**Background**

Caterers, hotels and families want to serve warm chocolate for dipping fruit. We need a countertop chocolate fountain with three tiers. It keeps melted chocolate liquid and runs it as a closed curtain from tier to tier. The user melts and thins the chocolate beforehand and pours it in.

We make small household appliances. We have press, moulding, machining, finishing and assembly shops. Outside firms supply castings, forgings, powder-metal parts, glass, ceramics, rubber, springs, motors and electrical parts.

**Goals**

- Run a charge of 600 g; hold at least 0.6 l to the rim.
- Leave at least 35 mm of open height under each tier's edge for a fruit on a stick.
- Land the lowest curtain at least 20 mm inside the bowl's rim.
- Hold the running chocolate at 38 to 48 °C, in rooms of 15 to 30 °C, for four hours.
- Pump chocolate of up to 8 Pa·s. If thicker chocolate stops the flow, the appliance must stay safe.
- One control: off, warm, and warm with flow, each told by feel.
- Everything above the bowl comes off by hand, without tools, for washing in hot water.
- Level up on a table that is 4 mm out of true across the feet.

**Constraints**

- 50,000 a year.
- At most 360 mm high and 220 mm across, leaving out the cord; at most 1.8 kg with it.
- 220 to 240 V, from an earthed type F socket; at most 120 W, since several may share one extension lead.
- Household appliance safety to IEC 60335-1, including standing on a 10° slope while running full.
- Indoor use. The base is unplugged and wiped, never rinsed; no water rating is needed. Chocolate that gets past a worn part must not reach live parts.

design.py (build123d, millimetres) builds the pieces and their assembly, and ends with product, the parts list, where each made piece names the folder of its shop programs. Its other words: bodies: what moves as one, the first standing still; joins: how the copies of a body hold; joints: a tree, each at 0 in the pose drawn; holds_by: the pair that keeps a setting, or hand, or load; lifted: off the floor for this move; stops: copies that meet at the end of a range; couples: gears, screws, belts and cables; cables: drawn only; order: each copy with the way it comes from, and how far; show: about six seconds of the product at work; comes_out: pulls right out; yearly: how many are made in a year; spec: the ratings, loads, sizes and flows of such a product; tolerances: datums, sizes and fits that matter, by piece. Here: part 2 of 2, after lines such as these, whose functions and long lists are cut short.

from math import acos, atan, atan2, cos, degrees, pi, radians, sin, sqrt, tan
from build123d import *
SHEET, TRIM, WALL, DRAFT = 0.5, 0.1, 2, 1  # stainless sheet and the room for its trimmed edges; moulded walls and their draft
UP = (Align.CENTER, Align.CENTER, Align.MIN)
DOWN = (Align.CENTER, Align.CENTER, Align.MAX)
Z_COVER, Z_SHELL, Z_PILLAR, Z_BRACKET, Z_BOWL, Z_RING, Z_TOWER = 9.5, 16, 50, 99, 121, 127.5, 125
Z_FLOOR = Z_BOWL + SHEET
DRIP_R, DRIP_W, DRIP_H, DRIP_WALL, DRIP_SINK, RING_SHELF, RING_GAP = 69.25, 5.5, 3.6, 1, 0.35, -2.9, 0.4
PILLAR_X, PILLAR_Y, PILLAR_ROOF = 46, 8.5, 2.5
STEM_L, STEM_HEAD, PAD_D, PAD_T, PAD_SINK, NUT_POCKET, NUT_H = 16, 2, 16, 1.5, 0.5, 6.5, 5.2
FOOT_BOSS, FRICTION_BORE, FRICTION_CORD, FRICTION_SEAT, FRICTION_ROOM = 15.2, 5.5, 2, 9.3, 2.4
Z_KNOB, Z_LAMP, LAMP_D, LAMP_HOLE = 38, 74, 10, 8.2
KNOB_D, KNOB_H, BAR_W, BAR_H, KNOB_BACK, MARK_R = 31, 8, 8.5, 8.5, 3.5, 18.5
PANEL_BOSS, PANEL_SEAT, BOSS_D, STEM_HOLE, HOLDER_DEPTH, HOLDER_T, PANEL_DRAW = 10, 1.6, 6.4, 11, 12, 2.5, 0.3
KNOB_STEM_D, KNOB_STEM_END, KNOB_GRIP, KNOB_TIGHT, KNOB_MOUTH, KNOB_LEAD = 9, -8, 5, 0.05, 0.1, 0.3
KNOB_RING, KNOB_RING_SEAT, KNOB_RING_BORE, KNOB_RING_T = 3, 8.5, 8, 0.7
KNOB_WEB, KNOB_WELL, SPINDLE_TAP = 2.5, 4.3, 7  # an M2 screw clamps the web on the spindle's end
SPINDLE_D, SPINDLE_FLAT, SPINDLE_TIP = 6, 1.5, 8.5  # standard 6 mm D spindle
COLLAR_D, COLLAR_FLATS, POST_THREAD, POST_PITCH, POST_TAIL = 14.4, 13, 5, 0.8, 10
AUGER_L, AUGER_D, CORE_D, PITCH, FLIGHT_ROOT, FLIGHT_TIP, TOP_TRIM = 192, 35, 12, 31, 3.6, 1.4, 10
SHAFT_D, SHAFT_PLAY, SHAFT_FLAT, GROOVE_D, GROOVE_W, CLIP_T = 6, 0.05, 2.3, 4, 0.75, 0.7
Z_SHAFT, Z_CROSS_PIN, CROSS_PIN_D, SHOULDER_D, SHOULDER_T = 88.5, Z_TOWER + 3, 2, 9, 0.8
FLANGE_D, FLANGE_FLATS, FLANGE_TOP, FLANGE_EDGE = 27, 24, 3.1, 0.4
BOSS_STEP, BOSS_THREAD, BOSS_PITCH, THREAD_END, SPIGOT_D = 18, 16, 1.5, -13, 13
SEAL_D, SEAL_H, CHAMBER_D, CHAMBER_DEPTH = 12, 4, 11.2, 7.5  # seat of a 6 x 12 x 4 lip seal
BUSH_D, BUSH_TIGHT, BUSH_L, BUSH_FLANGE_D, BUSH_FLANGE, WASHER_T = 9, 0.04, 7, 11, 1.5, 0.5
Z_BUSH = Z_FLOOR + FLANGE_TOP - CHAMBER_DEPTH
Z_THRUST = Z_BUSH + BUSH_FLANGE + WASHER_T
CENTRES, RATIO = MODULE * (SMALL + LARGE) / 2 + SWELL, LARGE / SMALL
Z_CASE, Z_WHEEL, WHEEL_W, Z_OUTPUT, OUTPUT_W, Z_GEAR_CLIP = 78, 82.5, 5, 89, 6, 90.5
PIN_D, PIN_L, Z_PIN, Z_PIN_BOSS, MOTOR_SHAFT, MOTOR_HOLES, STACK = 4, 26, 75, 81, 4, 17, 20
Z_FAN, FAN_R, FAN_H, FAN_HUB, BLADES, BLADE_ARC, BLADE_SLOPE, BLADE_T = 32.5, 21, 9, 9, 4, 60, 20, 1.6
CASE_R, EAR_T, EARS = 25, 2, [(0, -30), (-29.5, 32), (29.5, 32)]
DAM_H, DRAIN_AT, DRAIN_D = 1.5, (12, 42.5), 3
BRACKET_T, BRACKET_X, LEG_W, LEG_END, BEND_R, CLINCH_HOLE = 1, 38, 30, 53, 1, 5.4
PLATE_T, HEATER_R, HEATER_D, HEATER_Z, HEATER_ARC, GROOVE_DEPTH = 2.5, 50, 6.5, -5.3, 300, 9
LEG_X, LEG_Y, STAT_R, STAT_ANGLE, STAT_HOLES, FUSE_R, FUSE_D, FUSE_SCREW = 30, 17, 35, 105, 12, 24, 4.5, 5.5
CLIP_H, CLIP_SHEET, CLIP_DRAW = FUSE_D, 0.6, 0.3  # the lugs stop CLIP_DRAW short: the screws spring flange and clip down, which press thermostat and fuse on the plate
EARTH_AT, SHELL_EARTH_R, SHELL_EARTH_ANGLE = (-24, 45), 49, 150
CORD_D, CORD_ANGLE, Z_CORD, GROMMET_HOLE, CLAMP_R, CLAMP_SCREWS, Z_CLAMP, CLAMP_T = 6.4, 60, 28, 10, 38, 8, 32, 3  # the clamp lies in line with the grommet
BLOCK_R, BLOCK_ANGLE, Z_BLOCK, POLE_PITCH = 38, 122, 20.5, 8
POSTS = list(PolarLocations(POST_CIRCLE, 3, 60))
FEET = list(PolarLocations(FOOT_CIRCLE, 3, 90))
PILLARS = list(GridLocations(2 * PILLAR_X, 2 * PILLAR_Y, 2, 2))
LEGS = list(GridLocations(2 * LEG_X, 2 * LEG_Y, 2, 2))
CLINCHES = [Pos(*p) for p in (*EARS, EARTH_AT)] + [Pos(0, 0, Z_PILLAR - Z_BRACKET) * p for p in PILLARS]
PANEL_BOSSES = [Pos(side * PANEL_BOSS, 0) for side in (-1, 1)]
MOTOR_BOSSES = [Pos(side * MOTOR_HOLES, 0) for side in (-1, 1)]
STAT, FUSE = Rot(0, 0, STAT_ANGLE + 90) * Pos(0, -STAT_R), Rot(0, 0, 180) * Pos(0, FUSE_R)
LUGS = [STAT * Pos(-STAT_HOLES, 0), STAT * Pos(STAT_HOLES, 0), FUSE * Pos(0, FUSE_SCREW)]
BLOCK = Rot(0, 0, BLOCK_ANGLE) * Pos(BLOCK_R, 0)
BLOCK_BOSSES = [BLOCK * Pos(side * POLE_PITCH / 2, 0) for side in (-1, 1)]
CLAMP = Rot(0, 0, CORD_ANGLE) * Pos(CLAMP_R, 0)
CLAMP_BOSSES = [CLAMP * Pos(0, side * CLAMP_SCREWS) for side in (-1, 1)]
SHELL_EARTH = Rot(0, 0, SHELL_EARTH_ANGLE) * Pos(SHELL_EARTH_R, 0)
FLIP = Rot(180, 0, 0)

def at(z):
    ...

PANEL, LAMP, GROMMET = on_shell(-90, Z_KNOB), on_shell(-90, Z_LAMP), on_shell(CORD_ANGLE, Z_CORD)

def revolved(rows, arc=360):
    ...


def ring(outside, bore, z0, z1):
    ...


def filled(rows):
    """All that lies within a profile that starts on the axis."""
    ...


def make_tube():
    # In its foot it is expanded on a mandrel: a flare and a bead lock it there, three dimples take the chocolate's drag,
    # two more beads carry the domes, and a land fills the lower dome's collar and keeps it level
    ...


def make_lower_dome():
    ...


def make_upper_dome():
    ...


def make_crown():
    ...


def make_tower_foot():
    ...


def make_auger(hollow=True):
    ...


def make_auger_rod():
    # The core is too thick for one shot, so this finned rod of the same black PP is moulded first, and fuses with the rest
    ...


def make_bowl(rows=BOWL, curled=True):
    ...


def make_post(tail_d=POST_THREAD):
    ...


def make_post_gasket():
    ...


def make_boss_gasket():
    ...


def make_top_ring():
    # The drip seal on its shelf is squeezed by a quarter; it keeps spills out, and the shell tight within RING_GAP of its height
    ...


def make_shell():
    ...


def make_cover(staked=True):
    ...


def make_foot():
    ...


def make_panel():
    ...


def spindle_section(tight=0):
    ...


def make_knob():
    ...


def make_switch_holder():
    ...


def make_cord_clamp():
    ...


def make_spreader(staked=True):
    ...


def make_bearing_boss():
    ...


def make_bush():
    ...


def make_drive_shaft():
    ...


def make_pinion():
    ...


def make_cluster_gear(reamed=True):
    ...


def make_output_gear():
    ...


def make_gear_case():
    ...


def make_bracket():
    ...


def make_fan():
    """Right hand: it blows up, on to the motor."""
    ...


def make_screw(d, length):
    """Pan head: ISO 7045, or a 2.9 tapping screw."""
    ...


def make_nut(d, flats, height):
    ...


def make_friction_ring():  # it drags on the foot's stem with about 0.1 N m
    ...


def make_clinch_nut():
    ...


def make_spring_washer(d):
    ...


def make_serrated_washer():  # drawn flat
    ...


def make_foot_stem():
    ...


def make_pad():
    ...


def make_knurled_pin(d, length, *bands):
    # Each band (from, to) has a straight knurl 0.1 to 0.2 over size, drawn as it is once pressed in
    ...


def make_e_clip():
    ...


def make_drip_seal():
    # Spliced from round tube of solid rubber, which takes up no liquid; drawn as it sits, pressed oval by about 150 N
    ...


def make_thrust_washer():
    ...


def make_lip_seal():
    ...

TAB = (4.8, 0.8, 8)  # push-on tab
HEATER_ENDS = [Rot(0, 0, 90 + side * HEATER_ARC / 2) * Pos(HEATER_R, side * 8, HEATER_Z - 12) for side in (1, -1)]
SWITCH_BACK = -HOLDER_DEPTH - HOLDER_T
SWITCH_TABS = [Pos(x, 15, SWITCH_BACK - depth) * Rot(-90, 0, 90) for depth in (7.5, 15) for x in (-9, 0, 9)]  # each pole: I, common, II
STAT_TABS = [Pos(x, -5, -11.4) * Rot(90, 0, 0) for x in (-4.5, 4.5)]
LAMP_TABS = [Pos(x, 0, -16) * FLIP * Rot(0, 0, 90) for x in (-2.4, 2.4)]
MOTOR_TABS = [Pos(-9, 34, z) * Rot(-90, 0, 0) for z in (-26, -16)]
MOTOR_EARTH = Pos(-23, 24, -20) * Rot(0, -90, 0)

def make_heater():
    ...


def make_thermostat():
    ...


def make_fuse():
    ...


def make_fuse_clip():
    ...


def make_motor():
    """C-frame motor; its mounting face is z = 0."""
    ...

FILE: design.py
def make_motor_shaft():
    tail = Z_FAN - FAN_H / 2
    length = Z_WHEEL + WHEEL_W - 0.5 - tail
    return at(tail - Z_CASE) * make_knurled_pin(MOTOR_SHAFT, length, (1, FAN_H), (length - WHEEL_W, length - 1))

def make_switch():
    with BuildPart() as switch:
        with Locations((0, 1.5, SWITCH_BACK)):
            Box(28, 27, 18, align=DOWN)
        with Locations((0, 0, SWITCH_BACK)):
            Cylinder(5, HOLDER_T + 6, align=UP)
            with Locations(PANEL_BOSSES):
                Cylinder(1.5, 6, align=DOWN, mode=Mode.SUBTRACT)
        with Locations(SWITCH_TABS):
            Box(*TAB, align=UP)
        with Locations((0, 0, SWITCH_BACK - 8)):
            Cylinder(SPINDLE_D / 2 + 0.03, 20, align=UP, mode=Mode.SUBTRACT)
    return switch.part


def make_switch_spindle():
    flat = 6.5 - HOLDER_DEPTH
    with BuildPart() as spindle:
        with Locations((0, 0, flat)):
            Cylinder(SPINDLE_D / 2, 17, align=DOWN)
        extrude(at(flat) * spindle_section(), SPINDLE_TIP - flat)
        with Locations((0, 0, SPINDLE_TIP)):  # tapped M2 for the knob's screw
            Cylinder(1, SPINDLE_TAP, align=DOWN, mode=Mode.SUBTRACT)
    return spindle.part


def make_knob_ring():  # drawn at its free size: the knob's stem spreads it
    with BuildPart() as clip:
        add(ring(KNOB_RING_BORE + 2 * KNOB_RING_T, KNOB_RING_BORE, 0, KNOB_RING))
        Box(1, KNOB_STEM_D, 12, align=(Align.CENTER, Align.MIN, Align.CENTER), mode=Mode.SUBTRACT)
    return clip.part


def make_lamp():
    r, back = LAMP_HOLE / 2 - 0.1, -SHEET - 0.15
    with BuildPart() as lamp:
        add(filled([(0, -16), (r, -16), (r, -4), (r + 0.5, back), (r, back), (r, 0), (LAMP_D / 2, 0), (LAMP_D / 2, 1), (r, 1.5)]))
        with Locations(LAMP_TABS):
            Box(2.8, 0.5, 5, align=UP)
    return lamp.part


def make_lamp_lens():
    return filled([(0, 1.5), (3.8, 1.5), (3.6, 3.2, 1.4), (1, 3.4)])


def make_grommet():
    r, back = GROMMET_HOLE / 2, -SHEET - 0.2
    return revolved([(CORD_D / 2, back - 2), (r - 0.4, back - 2), (r + 0.8, back), (r, back), (r, 0), (r + 2, 0), (r + 1, 2.5), (CORD_D / 2, 2.5)])


def make_terminal_block():
    with BuildPart() as block:
        Box(3 * POLE_PITCH - 2, 16, 8, align=UP)
        with GridLocations(POLE_PITCH, 10, 3, 2):
            Cylinder(2.5, 12, align=UP)
        with GridLocations(POLE_PITCH, 0, 2, 1):
            Hole(1.6)
    return block.part


def make_ring_terminal():
    with BuildPart() as terminal:
        add(ring(8, 4.3, 0, 0.8))
        with Locations((5.5, 0, 0)):
            Box(5, 3.6, 0.8, align=UP)
        with Locations((10, 0, 2)):
            Cylinder(2, 7, rotation=(0, 90, 0))
    return terminal.part


def make_plug():
    """Type F, CEE 7/4: pins 4.8 at 19 centres."""
    with BuildPart() as plug:
        add(filled([(0, 0), (5, 0), (7, 16), (18.3, 28), (18.3, 48)]))
        with GridLocations(19, 0, 2, 1), Locations((0, 0, 48)):
            Cylinder(2.4, 19, align=UP)
    return plug.part


PLATE = at(Z_BOWL - PLATE_T)
PLUG = Pos(40, 120, 18.3) * Rot(-90, 0, 0)
EARTH = Pos(*EARTH_AT, Z_BRACKET) * Rot(0, 0, 170) * FLIP
SHELL_LUG = at(Z_SHELL + SHEET) * SHELL_EARTH * Rot(0, 0, 180)
COVER_SEATS = [at(Z_PILLAR - PILLAR_ROOF) * p * FLIP for p in PILLARS]
SPREADER_SEATS = [PLATE * at(-CLIP_H - CLIP_SHEET) * p * FLIP for p in LUGS]
BRACKET_SEATS = [at(Z_BRACKET) * p * FLIP for p in LEGS]
CASE_SEATS = [Pos(*p, Z_BRACKET - EAR_T) * FLIP for p in EARS]
MOTOR_SEATS = [at(Z_CASE + WALL + DAM_H) * p for p in MOTOR_BOSSES]

if __name__ == "__main__":
    bush, foot, stem, pad = make_bush(), make_foot(), make_foot_stem(), make_pad()
    post, post_gasket, terminal = make_post(), make_post_gasket(), make_ring_terminal()
    washer_3, washer_4, clinch, tapping = make_spring_washer(3), make_spring_washer(4), make_clinch_nut(), make_screw(2.9, 13)
    m3x6, m3x8, m4x6, m4x8 = (at(WASHER_T) * make_screw(*size) for size in ((3, 6), (3, 8), (4, 6), (4, 8)))  # on their washers
    assembly = Compound(children=[
        at(Z_BOWL) * make_bowl(),  # Bowl-1
        at(Z_RING) * make_top_ring(),  # Top ring-1
        at(Z_RING + RING_SHELF + DRIP_H / 2 - DRIP_SINK) * make_drip_seal(),  # Drip seal-1
        at(Z_SHELL) * make_shell(),  # Shell-1
        at(Z_COVER) * make_cover(),  # Bottom cover-1
        *[seat * washer_4 for seat in COVER_SEATS],  # Cover washer
        *[seat * m4x8 for seat in COVER_SEATS],  # Cover screw
        *[at(Z_COVER + NUT_POCKET - NUT_H) * p * make_nut(6, 10, NUT_H) for p in FEET],  # Foot nut
        *[at(Z_COVER + NUT_POCKET + FRICTION_ROOM / 2) * p * make_friction_ring() for p in FEET],  # Friction ring
        *[at(Z_COVER) * p * foot for p in FEET],  # Foot
        *[at(Z_COVER - STEM_HEAD) * p * FLIP * stem for p in FEET],  # Foot stem
        *[at(PAD_T) * p * pad for p in FEET],  # Foot pad
        PANEL * make_panel(),  # Control panel-1
        PANEL * at(KNOB_BACK) * make_knob(),  # Knob-1
        PANEL * at(KNOB_BACK + KNOB_STEM_END) * make_knob_ring(),  # Knob ring-1
        PANEL * at(SPINDLE_TIP + KNOB_WEB) * make_screw(2, 8),  # Knob screw-1
        PANEL * make_switch_holder(),  # Switch holder-1
        *[PANEL * p * at(PANEL_SEAT) * make_screw(3, 20) for p in PANEL_BOSSES],  # Panel screw
        PANEL * make_switch(),  # Switch-1
        PANEL * make_switch_spindle(),  # Switch spindle-1
        LAMP * make_lamp(),  # Lamp-1
        LAMP * make_lamp_lens(),  # Lamp lens-1
        at(Z_TOWER) * make_tower_foot(),  # Tower foot-1
        at(Z_TOWER) * make_tube(),  # Tube-1
        at(Z_TOWER) * make_lower_dome(),  # Lower dome-1
        at(Z_TOWER) * make_upper_dome(),  # Upper dome-1
        at(Z_TOWER) * make_crown(),  # Crown-1
        at(Z_TOWER) * make_auger(),  # Auger-1
        at(Z_TOWER) * make_auger_rod(),  # Auger rod-1
        *[at(Z_FLOOR) * p * post for p in POSTS],  # Post
        *[at(Z_FLOOR) * p * post_gasket for p in POSTS],  # Post gasket
        *[PLATE * p * FLIP * make_spring_washer(POST_THREAD) for p in POSTS],  # Post washer
        *[PLATE * p * FLIP * at(WASHER_T) * make_nut(POST_THREAD, 8, 4.7) for p in POSTS],  # Post nut
        at(Z_FLOOR) * make_bearing_boss(),  # Bearing boss-1
        at(Z_FLOOR) * make_boss_gasket(),  # Boss gasket-1
        PLATE * FLIP * make_nut(BOSS_THREAD, 24, 8),  # Boss nut-1
        *[p * bush for p in (at(Z_BUSH), at(Z_BRACKET) * FLIP)],  # Bush
        at(Z_FLOOR + FLANGE_TOP - SEAL_H) * make_lip_seal(),  # Lip seal-1
        at(Z_SHAFT) * make_drive_shaft(),  # Drive shaft-1
        Pos(-CORE_D / 2, 0, Z_CROSS_PIN) * Rot(0, 90, 0) * make_knurled_pin(CROSS_PIN_D, CORE_D, (CORE_D / 3, 2 * CORE_D / 3)),  # Cross pin-1
        at(Z_THRUST - WASHER_T) * make_thrust_washer(),  # Thrust washer-1
        at(Z_GEAR_CLIP - CLIP_T) * make_e_clip(),  # E-clip-1
        at(Z_BOWL) * make_spreader(),  # Heat spreader-1
        at(Z_BOWL) * make_heater(),  # Heater-1
        PLATE * STAT * make_thermostat(),  # Thermostat-1

        PLATE * FUSE * at(-FUSE_D / 2) * make_fuse(),  # Thermal fuse-1
        PLATE * FUSE * at(-FUSE_D / 2) * make_fuse_clip(),  # Fuse clip-1
        *[seat * washer_3 for seat in SPREADER_SEATS],  # Spreader washer
        *[seat * m3x6 for seat in SPREADER_SEATS],  # Spreader screw
        at(Z_BRACKET) * make_bracket(),  # Bracket-1
        *[at(Z_BRACKET + BRACKET_T) * p * clinch for p in CLINCHES],  # Clinch nut
        *[seat * washer_4 for seat in BRACKET_SEATS],  # Bracket washer
        *[seat * m4x8 for seat in BRACKET_SEATS],  # Bracket screw
        at(Z_OUTPUT) * make_output_gear(),  # Output gear-1
        Pos(0, CENTRES, Z_WHEEL) * make_cluster_gear(),  # Cluster gear-1
        Pos(0, CENTRES, Z_PIN) * make_knurled_pin(PIN_D, PIN_L, (0.5, Z_PIN_BOSS - Z_PIN - 0.5)),  # Gear pin-1
        at(Z_WHEEL - 0.5) * make_pinion(),  # Pinion-1
        at(Z_CASE) * make_gear_case(),  # Gear case-1
        *[seat * washer_4 for seat in CASE_SEATS],  # Case washer
        *[seat * m4x6 for seat in CASE_SEATS],  # Case screw
        at(Z_CASE) * make_motor(),  # Motor-1
        at(Z_CASE) * make_motor_shaft(),  # Motor shaft-1
        *[seat * washer_3 for seat in MOTOR_SEATS],  # Motor washer

        *[seat * m3x8 for seat in MOTOR_SEATS],  # Motor screw
        at(Z_FAN) * make_fan(),  # Fan-1
        *[p * terminal for p in (EARTH, SHELL_LUG)],  # Earth terminal
        *[p * at(0.8) * make_serrated_washer() for p in (EARTH, SHELL_LUG)],  # Earth washer
        *[p * m4x6 for p in (EARTH * at(0.8), at(Z_SHELL + WASHER_T) * SHELL_EARTH * FLIP)],  # Earth screw
        SHELL_LUG * at(0.8 + WASHER_T) * make_nut(4, 7, 3.2),  # Earth nut-1
        at(Z_BLOCK) * BLOCK * make_terminal_block(),  # Terminal block-1
        *[at(Z_BLOCK + 8) * p * make_screw(2.9, 16) for p in BLOCK_BOSSES],  # Block screw
        at(Z_CLAMP) * CLAMP * make_cord_clamp(),  # Cord clamp-1
        *[at(Z_CLAMP + CLAMP_T) * p * tapping for p in CLAMP_BOSSES],  # Clamp screw
        GROMMET * make_grommet(),  # Grommet-1
        PLUG * make_plug(),  # Plug-1
    ])


def wire(finish, *points, d=2):
    """A wire through points, running on at each from the one before to the one after."""
    points = [Vector(p.position if isinstance(p, Location) else p) for p in points]
    ways = [(b - a).normalized() for a, b in zip([points[0], *points], [*points[1:], points[-1]])]
    return {"d": d, "finish": finish, "through": [["base", list(p), list(way)] for p, way in zip(points, ways)]}


def cord(*frames):
    """The mains cord, which passes each frame against its z axis."""
    return {"d": CORD_D, "finish": "black rubber", "through": [["base", list(f.position), list(-Plane(f).z_dir)] for f in frames]}


def lead(tab, length=8):
    """From the tip of a tab straight out."""
    return [tab * at(length), tab * at(length + 4)]


def copies(name, count):
    return [f"{name}-{k + 1}" for k in range(count)]


def made(material, finish, **more):
    return {"material": material, "finish": finish, **more}


def bought(name, finish="zinc steel", **more):
    return {"bought": name, "finish": finish, **more}


def put(names, way, travel):
    return {"put": [names] if isinstance(names, str) else names, "from": list(way), "travel": travel}


def screw_on(name, count, way, travel, fastener="screw"):
    """Washers first, then their screws or nuts."""
    return [put(copies(f"{name} {kind}", count), way, travel) for kind in ("washer", fastener)]


LIVE, NEUTRAL, GREEN = "brown plastic", "blue plastic", "green plastic"
heat_1, heat_common, heat_2, _, flow_common, flow_2 = (lead(PANEL * tab) for tab in SWITCH_TABS)
stat_out, stat_in = (lead(PLATE * STAT * tab) for tab in STAT_TABS)
heater_neutral, heater_live = (lead(at(Z_BOWL) * end * FLIP) for end in HEATER_ENDS)
lamp_live, lamp_neutral = (lead(LAMP * tab, 5) for tab in LAMP_TABS)
motor_neutral, motor_live, motor_earth = (lead(at(Z_CASE) * tab) for tab in (*MOTOR_TABS, MOTOR_EARTH))
fuse_out, fuse_in = ([PLATE * FUSE * Pos(side * x, 0, -FUSE_D / 2 - drop) for x, drop in ((12, 0), (15, 3))] for side in (-1, 1))
live_in, earth_in, neutral_in, live_out, earth_out, neutral_out = (
    [BLOCK * Pos(pole * POLE_PITCH, side * y, Z_BLOCK + 4) for y in (8, 12)] for side in (-1, 1) for pole in (-1, 0, 1))
bracket_earth, shell_earth = ([lug * Pos(x, 0, 2) for x in (13.5, 17)] for lug in (EARTH, SHELL_LUG))
saddle = CLAMP * at(Z_CLAMP - 0.4 * CORD_D) * Rot(0, 90, 0)
sheath_end = saddle * at(-6)
# Live: block, thermal fuse, and both commons of the switch. Its first pole has I and II linked, and feeds thermostat, heater and lamp in both;
# its second pole feeds the motor in II only. Earth: block, then bracket and bowl, shell, motor.
# The tower needs no earth: the earthed bowl lies between it and all live parts.
# The cord, 1 m long, is drawn short, and the silicone wires without their slack, ties and insulated push-on ends
cables = [
    cord(PLUG, GROMMET * at(3), GROMMET * at(-3), saddle, sheath_end),  # 3 x 0.75
    wire(LIVE, sheath_end, (12, 25.5, 29), (3, 28.5, 26), *live_in[::-1]),
    wire(GREEN, sheath_end, (12, 26.5, 29), (2, 33, 27), *earth_in[::-1]),
    wire(NEUTRAL, sheath_end, (11, 27.5, 30), (1, 37, 29), *neutral_in[::-1]),
    wire(GREEN, *earth_out, (-37, 27, 34), (-42, 40, 60), (-46, 46, 88), *bracket_earth[::-1]),
    wire(GREEN, *earth_out, (-33, 19, 26), (-26, 12, 23), *shell_earth[::-1]),
    wire(GREEN, *shell_earth, (-27, 13, 27), (-37, 22, 46), *motor_earth[::-1]),
    wire(LIVE, *live_out, (-32, 19, 34), (-48, 22, 58), (-50, -18, 78), (-34, -38, 96), (-22, -30, 106), *fuse_in[::-1]),
    wire(LIVE, *fuse_out, (13, -30, 106), (9, -42, 102), (6, -42, 80), *heat_common[::-1]),
    wire(LIVE, *heat_common, (0, -43, 70), *flow_common[::-1]),
    wire(LIVE, *heat_1, (0, -51, 69), *heat_2[::-1]),
    wire(LIVE, *heat_1, (-8, -44, 73), *lamp_live[::-1]),
    wire(LIVE, *heat_1, (-22, -52, 78), (-44, -42, 100), (-58, 0, 105), (-44, 42, 106), (-26, 54, 107), *stat_in[::-1]),
    wire(LIVE, *stat_out, (0, 58, 107), (42, 42, 106), (58, 0, 104), (42, -40, 92), (24, -48, 84), *heater_live[::-1]),
    wire(NEUTRAL, *lamp_neutral, (-4, -42, 83), *heater_neutral[::-1]),
    wire(NEUTRAL, *heater_neutral, (-30, -42, 82), (-45, -18, 70), (-45, 22, 64), (-43, 32, 36), *neutral_out[::-1]),
    wire(LIVE, *flow_2, (18, -34, 71), (29, -18, 68), (30, 26, 68), (18, 52, 66), (-4, 53, 63), *motor_live[::-1]),
    wire(NEUTRAL, *motor_neutral, (-18, 50, 46), (-38, 37, 34), *neutral_out[::-1]),
]

STEEL, POLISHED, BLACK = "stainless steel 304", "polished stainless steel", "#1c1c1e plastic"
MOTOR = "shaded-pole motor 48 x 20, 230 V 22 W input, 0.016 N m at 2600 rpm, clockwise seen on the pinion, class B, self-resetting thermal cut-out 130 C in the winding, knurled shaft"
SWITCH = "rotary changeover switch I-0-II with detent, 2 poles, 250 V 6 A, M3 holes at 20 centres, 6 mm D spindle tapped M2"
PILOT_LAMP = "blue LED indicator lamp 230 V 0.3 W with resistor and diode, snap-in"
pieces = {
    "Bowl": made(STEEL, POLISHED),
    "Shell": made(STEEL, "brushed stainless steel"),
    "Tube": made(STEEL, POLISHED, set=True),
    "Lower dome": made(STEEL, POLISHED),
    "Upper dome": made(STEEL, POLISHED),
    "Crown": made(STEEL, POLISHED),
    "Tower foot": made("PP", BLACK),
    "Auger": made("PP", BLACK),
    "Auger rod": made("PP", BLACK),
    "Post": made(STEEL, POLISHED, threads=[{"male": True, "d": POST_THREAD, "pitch": POST_PITCH, "from": [0, 0, -POST_TAIL], "to": [0, 0, -POST_PITCH]}]),
    "Post gasket": made("silicone", "white rubber"),
    "Boss gasket": made("silicone", "white rubber"),
    "Bearing boss": made("stainless steel 303", "stainless steel"),
    "Bush": made("sintered bronze", "bronze"),
    "Drive shaft": made("stainless steel 303", "stainless steel"),
    "Heat spreader": made("aluminium A380", "aluminium", set=True),
    "Bracket": made("galvanised steel DX51D", "zinc steel"),
    "Gear case": made("PA6-GF30", BLACK),
    "Pinion": made("sintered steel", "steel"),
    "Cluster gear": made("acetal (POM)", "white plastic"),
    "Output gear": made("PA6", "white plastic"),
    "Fan": made("PA6", "white plastic"),
    "Top ring": made("PBT-GF30 V0", BLACK),
    "Bottom cover": made("PP V0", BLACK, set=True),
    "Foot": made("ABS", BLACK),
    "Control panel": made("ABS V0", BLACK),
    "Knob": made("ABS", BLACK),
    "Switch holder": made("PBT-GF30 V0", BLACK),
    "Cord clamp": made("PA6-GF30", BLACK),
}
for name, piece in pieces.items():
    piece["folder"] = name.lower().replace(" ", "_")
pieces |= {
    "Motor": bought(MOTOR, "steel", grams=285, threads=[{"male": False, "d": 3, "pitch": 0.5, "from": [x, 0, 0], "to": [x, 0, -8]} for x in (-MOTOR_HOLES, MOTOR_HOLES)]),
    "Motor shaft": bought(MOTOR, "steel", material="steel C45"),
    "Heater": bought("tubular heating element 230 V 68 W", "aluminium", grams=30),
    "Thermostat": bought("bimetal thermostat KSD301 60 C, resets at 45 C, 250 V 10 A", "aluminium", grams=6),
    "Thermal fuse": bought("thermal fuse 121 C, 250 V 10 A, sleeved", "white plastic", grams=2),
    "Fuse clip": bought("half-saddle clip 4.5"),
    "Switch": bought(SWITCH, BLACK, grams=18, threads=[{"male": False, "d": 3, "pitch": 0.5, "from": [x, 0, SWITCH_BACK], "to": [x, 0, SWITCH_BACK - 6]} for x in (-PANEL_BOSS, PANEL_BOSS)]),
    "Switch spindle": bought(SWITCH, "steel", threads=[{"male": False, "d": 2, "pitch": 0.4, "from": [0, 0, SPINDLE_TIP], "to": [0, 0, SPINDLE_TIP - SPINDLE_TAP]}]),
    "Lamp": bought(PILOT_LAMP, "dark grey plastic", grams=2),
    "Lamp lens": bought(PILOT_LAMP, "#1560d8 plastic"),
    "Terminal block": bought("terminal block, 3 poles, 250 V 10 A", "white plastic", grams=7),
    "Earth terminal": bought("crimp ring terminal M4", "brass"),
    "Grommet": bought("cord grommet 6.4 for a 10 hole", "black rubber", material="rubber EPDM"),
    "Plug": bought("earthed mains plug CEE 7/4, 250 V 16 A", BLACK, grams=35),
    "Lip seal": bought("shaft lip seal 6 x 12 x 4", "brown rubber", material="rubber FKM"),
    "Drip seal": bought("hollow silicone ring 134 x 4.5, wall 1, 50 Shore A", "dark grey rubber", material="silicone", grams=6),
    "Thrust washer": bought("PTFE thrust washer 6.2 x 10 x 0.5", "white plastic", material="PTFE"),
    "Cross pin": bought("centre-knurled pin 2 x 12", "stainless steel", material=STEEL),
    "Gear pin": bought("end-knurled pin 4 x 26, ground", "steel", material="steel C45"),
    "Knob ring": bought("knob compression ring, spring clip 8.5 x 3 x 0.7, free bore 8", "blackened steel", material="spring steel", flexible=True),
    "Clinch nut": bought("CLINCH M4"),
    "E-clip": bought("DIN6799 4"),
    "Foot stem": bought("ISO4017 M6x16"),
    "Foot pad": bought("FOOT 16x1.5", "black rubber"),
    "Foot nut": bought("ISO4032 M6"),
    "Friction ring": bought("ORING 5.5x2", "black rubber", material="rubber NBR"),
    "Boss nut": bought("ISO4035 M16x1.5"),  # in this fine pitch it is sold as ISO 8675
    "Post nut": bought("ISO4032 M5"),
    "Post washer": bought("DIN137 M5"),
    "Earth nut": bought("ISO4032 M4"),
    "Earth washer": bought("serrated lock washer DIN 6798 A 4.3", material="spring steel"),
    "Panel screw": bought("ISO7045 M3x20"),
    "Knob screw": bought("ISO7045 M2x8"),
    "Clamp screw": bought("TAPPING 2.9x13"),
    "Spreader screw": bought("ISO7045 M3x6"),
    "Motor screw": bought("ISO7045 M3x8"),
    "Block screw": bought("TAPPING 2.9x16"),
    **{name: bought("ISO7045 M4x8") for name in ("Cover screw", "Bracket screw")},
    **{name: bought("ISO7045 M4x6") for name in ("Case screw", "Earth screw")},
    **{f"{name} washer": bought("DIN137 M4") for name in ("Cover", "Bracket", "Case")},
    **{f"{name} washer": bought("DIN137 M3") for name in ("Spreader", "Motor")},
}

ABOVE, BELOW = (0, 0, 1), (0, 0, -1)
FRONT, REAR = Plane(PANEL).z_dir, Plane(GROMMET).z_dir
AUGER_TURNS = 4
product = {
    "name": "Chocolate fountain",
    "yearly": 50000,
    "pieces": pieces,
    "bodies": {
        "base": ["Bowl-1"],
        "rotor": ["Motor shaft-1", "Pinion-1", "Fan-1"],
        "cluster": ["Cluster gear-1"],
        "shaft": ["Drive shaft-1", "Cross pin-1", "Output gear-1", "E-clip-1"],
        "auger": ["Auger-1", "Auger rod-1"],
        "tower": ["Tower foot-1", "Tube-1", "Lower dome-1", "Upper dome-1", "Crown-1"],  # domes and crown also lift off one by one
        "knob": ["Knob-1", "Knob ring-1", "Knob screw-1", "Switch spindle-1"],
        **{f"foot {k}": [f"Foot-{k}", f"Foot stem-{k}", f"Foot pad-{k}"] for k in (1, 2, 3)},
    },
    "joins": [
        ["Tube-1", "Tower foot-1", "stake"], ["Lower dome-1", "Tube-1", "rests"], ["Upper dome-1", "Tube-1", "rests"], ["Crown-1", "Upper dome-1", "rests"],
        ["Auger-1", "Auger rod-1", "overmould"], ["Cross pin-1", "Drive shaft-1", "press"], ["E-clip-1", "Drive shaft-1", "snap"],
        *([name, "Bearing boss-1", "press"] for name in ("Bush-1", "Bush-2", "Lip seal-1")),
        ["Boss nut-1", "Bearing boss-1", "glue"], ["Knob screw-1", "Switch spindle-1", "glue"],  # thread-locking compound on the nut; a dry nylon patch on the screw, as compound can crack the ABS knob
        *([name, "Bracket-1", "press"] for name in copies("Clinch nut", len(CLINCHES))),
        ["Heat spreader-1", "Heater-1", "stake"],  # heat paste at heater, bowl and thermostat left out
        ["Fuse clip-1", "Thermal fuse-1", "clamp"],
        ["Pinion-1", "Motor shaft-1", "press"], ["Fan-1", "Motor shaft-1", "press"], ["Gear pin-1", "Gear case-1", "press"],
        ["Knob-1", "Switch spindle-1", "press"], ["Knob ring-1", "Knob-1", "clamp"], ["Lamp-1", "Shell-1", "snap"], ["Grommet-1", "Shell-1", "snap"],
        *(join for k in (1, 2, 3) for join in (
            [f"Foot-{k}", f"Foot stem-{k}", "overmould"], [f"Foot pad-{k}", f"Foot-{k}", "glue"], ["Bottom cover-1", f"Foot nut-{k}", "stake"])),
    ],
    "joints": [
        {"name": "motor", "type": "hinge", "on": "base", "moves": "rotor", "at": [0, 0, Z_CASE - 15], "axis": BELOW},
        {"name": "cluster", "type": "hinge", "on": "base", "moves": "cluster", "at": [0, CENTRES, Z_OUTPUT], "axis": BELOW},
        {"name": "shaft", "type": "hinge", "on": "base", "moves": "shaft", "at": [0, 0, Z_BUSH], "axis": BELOW},
        {"name": "auger lift", "type": "slide", "on": "shaft", "moves": "auger", "at": [0, 0, Z_CROSS_PIN], "axis": ABOVE, "range": [0, 40], "comes_out": True},
        {"name": "tower lift", "type": "slide", "on": "base", "moves": "tower", "at": [0, 0, Z_TOWER], "axis": ABOVE, "range": [0, 200], "comes_out": True},
        {"name": "knob", "type": "hinge", "on": "base", "moves": "knob", "at": PANEL.position, "axis": -FRONT, "range": [-90, 90], "holds_by": ["Switch-1", "Switch spindle-1"]},
        # A foot's friction ring grips for the first 5 mm; beyond that it runs free and comes out
        *({"name": f"level {k}", "type": "screw", "on": "base", "moves": f"foot {k}", "at": (at(Z_COVER) * place).position, "axis": BELOW, "pitch": 1,
           "range": [0, 360 * (STEM_L - STEM_HEAD)], "comes_out": True, "lifted": True, "holds_by": [f"Friction ring-{k}", f"Foot stem-{k}"]} for k, place in enumerate(FEET, 1)),
    ],
    "stops": [
        {"joint": "auger lift", "at": 0, "between": ["Auger-1", "Drive shaft-1"]},
        {"joint": "tower lift", "at": 0, "between": ["Tower foot-1", "Post-1"]},
        *({"joint": f"level {k}", "at": 0, "between": [f"Foot-{k}", "Bottom cover-1"]} for k in (1, 2, 3)),
    ],
    "couples": [
        {"follows": "cluster", "drive": "motor", "ratio": -1 / RATIO, "between": ["Cluster gear-1", "Pinion-1"]},
        {"follows": "shaft", "drive": "cluster", "ratio": -1 / RATIO, "between": ["Output gear-1", "Cluster gear-1"]},
    ],
    "cables": cables,
    "tolerances": {"Knob": {"features": [{"at": [0, (SPINDLE_D - KNOB_TIGHT) / 2, KNOB_GRIP / 2], "size": [0, 0.11]}]}},  # its seat is never tighter than drawn
    "order": [
        {"put": ["Bowl-1"]},
        {"group": "heating", "steps": [{"put": ["Heater-1"]}, put("Heat spreader-1", ABOVE, 40)]},
        put("@heating", BELOW, 30),
        {"group": "bearing", "steps": [
            {"put": ["Bearing boss-1"]}, put("Bush-1", ABOVE, 20), put("Bush-2", BELOW, 15),
            {"group": "spindle", "steps": [{"put": ["Drive shaft-1"]}, put("Thrust washer-1", BELOW, 35)]},
            put("@spindle", ABOVE, 40), put("Lip seal-1", ABOVE, 20), put("Cross pin-1", (1, 0, 0), 15)]},
        put(["Boss gasket-1", *copies("Post gasket", 3)], ABOVE, 35),
        put("@bearing", ABOVE, 70), put(copies("Post", 3), ABOVE, 45),
        put("Boss nut-1", BELOW, 35), *screw_on("Post", 3, BELOW, 35, "nut"),
        put(["Thermostat-1", "Thermal fuse-1"], BELOW, 30), put("Fuse clip-1", BELOW, 30), *screw_on("Spreader", 3, BELOW, 30),
        {"group": "frame", "steps": [{"put": ["Bracket-1"]}, put(copies("Clinch nut", len(CLINCHES)), ABOVE, 10)]},
        put("@frame", BELOW, 20), *screw_on("Bracket", 4, BELOW, 20),
        put("Earth terminal-1", BELOW, 20), put("Earth washer-1", BELOW, 20), put("Earth screw-1", BELOW, 20),
        put("Output gear-1", BELOW, 15), {"put": ["E-clip-1"], "path": [[-10, 0, 0], [0, 0, -15]]},
        {"group": "drive", "steps": [
            {"put": ["Motor-1", "Motor shaft-1"]}, put("Pinion-1", ABOVE, 12), put("Fan-1", BELOW, 15), put("Gear case-1", ABOVE, 20),
            *screw_on("Motor", 2, ABOVE, 30), put("Gear pin-1", ABOVE, 30), put("Cluster gear-1", ABOVE, 25)]},
        put("@drive", BELOW, 60), *screw_on("Case", 3, BELOW, 20),
        put("Drip seal-1", BELOW, 100), put("Top ring-1", BELOW, 100),
        {"group": "housing", "steps": [
            {"put": ["Shell-1"]}, put(["Control panel-1"], FRONT, 20),
            {"group": "switch", "steps": [{"put": ["Switch holder-1"]}, put(["Switch-1", "Switch spindle-1"], -FRONT, 25)]},
            put("@switch", -FRONT, 30), put(copies("Panel screw", 2), FRONT, 25),
            put(["Lamp-1", "Lamp lens-1"], FRONT, 25), put("Grommet-1", REAR, 10),
            put("Earth screw-2", BELOW, 12), put("Earth terminal-2", ABOVE, 12), put("Earth washer-2", ABOVE, 12), put("Earth nut-1", ABOVE, 12)]},
        put("@housing", BELOW, 110),
        {"group": "bottom", "steps": [
            {"put": ["Bottom cover-1"]}, put(copies("Friction ring", 3), BELOW, 12), put(copies("Foot nut", 3), BELOW, 12),
            put(["Terminal block-1", "Cord clamp-1"], ABOVE, 30),
            put([*copies("Block screw", 2), *copies("Clamp screw", 2)], ABOVE, 30)]},
        put("@bottom", BELOW, 50), *screw_on("Cover", 4, BELOW, 50),
        *(step for k in (1, 2, 3) for step in (
            {"group": f"foot {k}", "steps": [{"put": [f"Foot stem-{k}"]}, put(f"Foot-{k}", BELOW, 10), put(f"Foot pad-{k}", BELOW, 5)]}, put(f"@foot {k}", BELOW, 25))),
        {"group": "dial", "steps": [{"put": ["Knob-1"]}, put("Knob ring-1", -FRONT, 10)]},
        put("@dial", FRONT, 20), put("Knob screw-1", FRONT, 25), put("Plug-1", (0, 1, 0), 20),
        # Auger and feet are moulded round their inserts, not pushed on
        {"group": "screw", "steps": [{"put": ["Auger rod-1"]}, put("Auger-1", BELOW, AUGER_L)]}, put("@screw", ABOVE, 40),
        {"group": "column", "steps": [{"put": ["Tower foot-1"]}, put("Tube-1", ABOVE, 20)]},
        put("@column", ABOVE, 200), put("Lower dome-1", ABOVE, 125), put("Upper dome-1", ABOVE, 60), put("Crown-1", ABOVE, 35),
    ],
    "show": [
        {"move": {"knob": 90}, "seconds": 0.7},
        {"light": True, "seconds": 0.3},
        {"move": {"motor": 360 * AUGER_TURNS * RATIO ** 2}, "seconds": 3, "steady": True},
        {"move": {"knob": 0}, "seconds": 0.5},
        {"light": False, "seconds": 0.2},
        {"move": {"tower lift": 200}, "seconds": 1.5},
    ],
    "spec": {
        "size": [190, None, 325], "grams": 1300,
        "volts": 230, "watts": 90, "hot": {"Heater-1": 105},  # its sheath, at most
        "work": [{"drive": "motor", "by": "motor", "out": "shaft", "travel": 360 / RATIO ** 2, "newtons": 200, "rated": 16}],
        "loads": [{"joint": "shaft", "newton_metres": 0.3}],
        "flows": [{"of": "chocolate", "bar": 0.03, "in": [0, 12, Z_TOWER + PITCH / 2], "out": [0, 12, Z_TOWER + 5.5 * PITCH], "bore": 8}],  # up the tube
    },
}
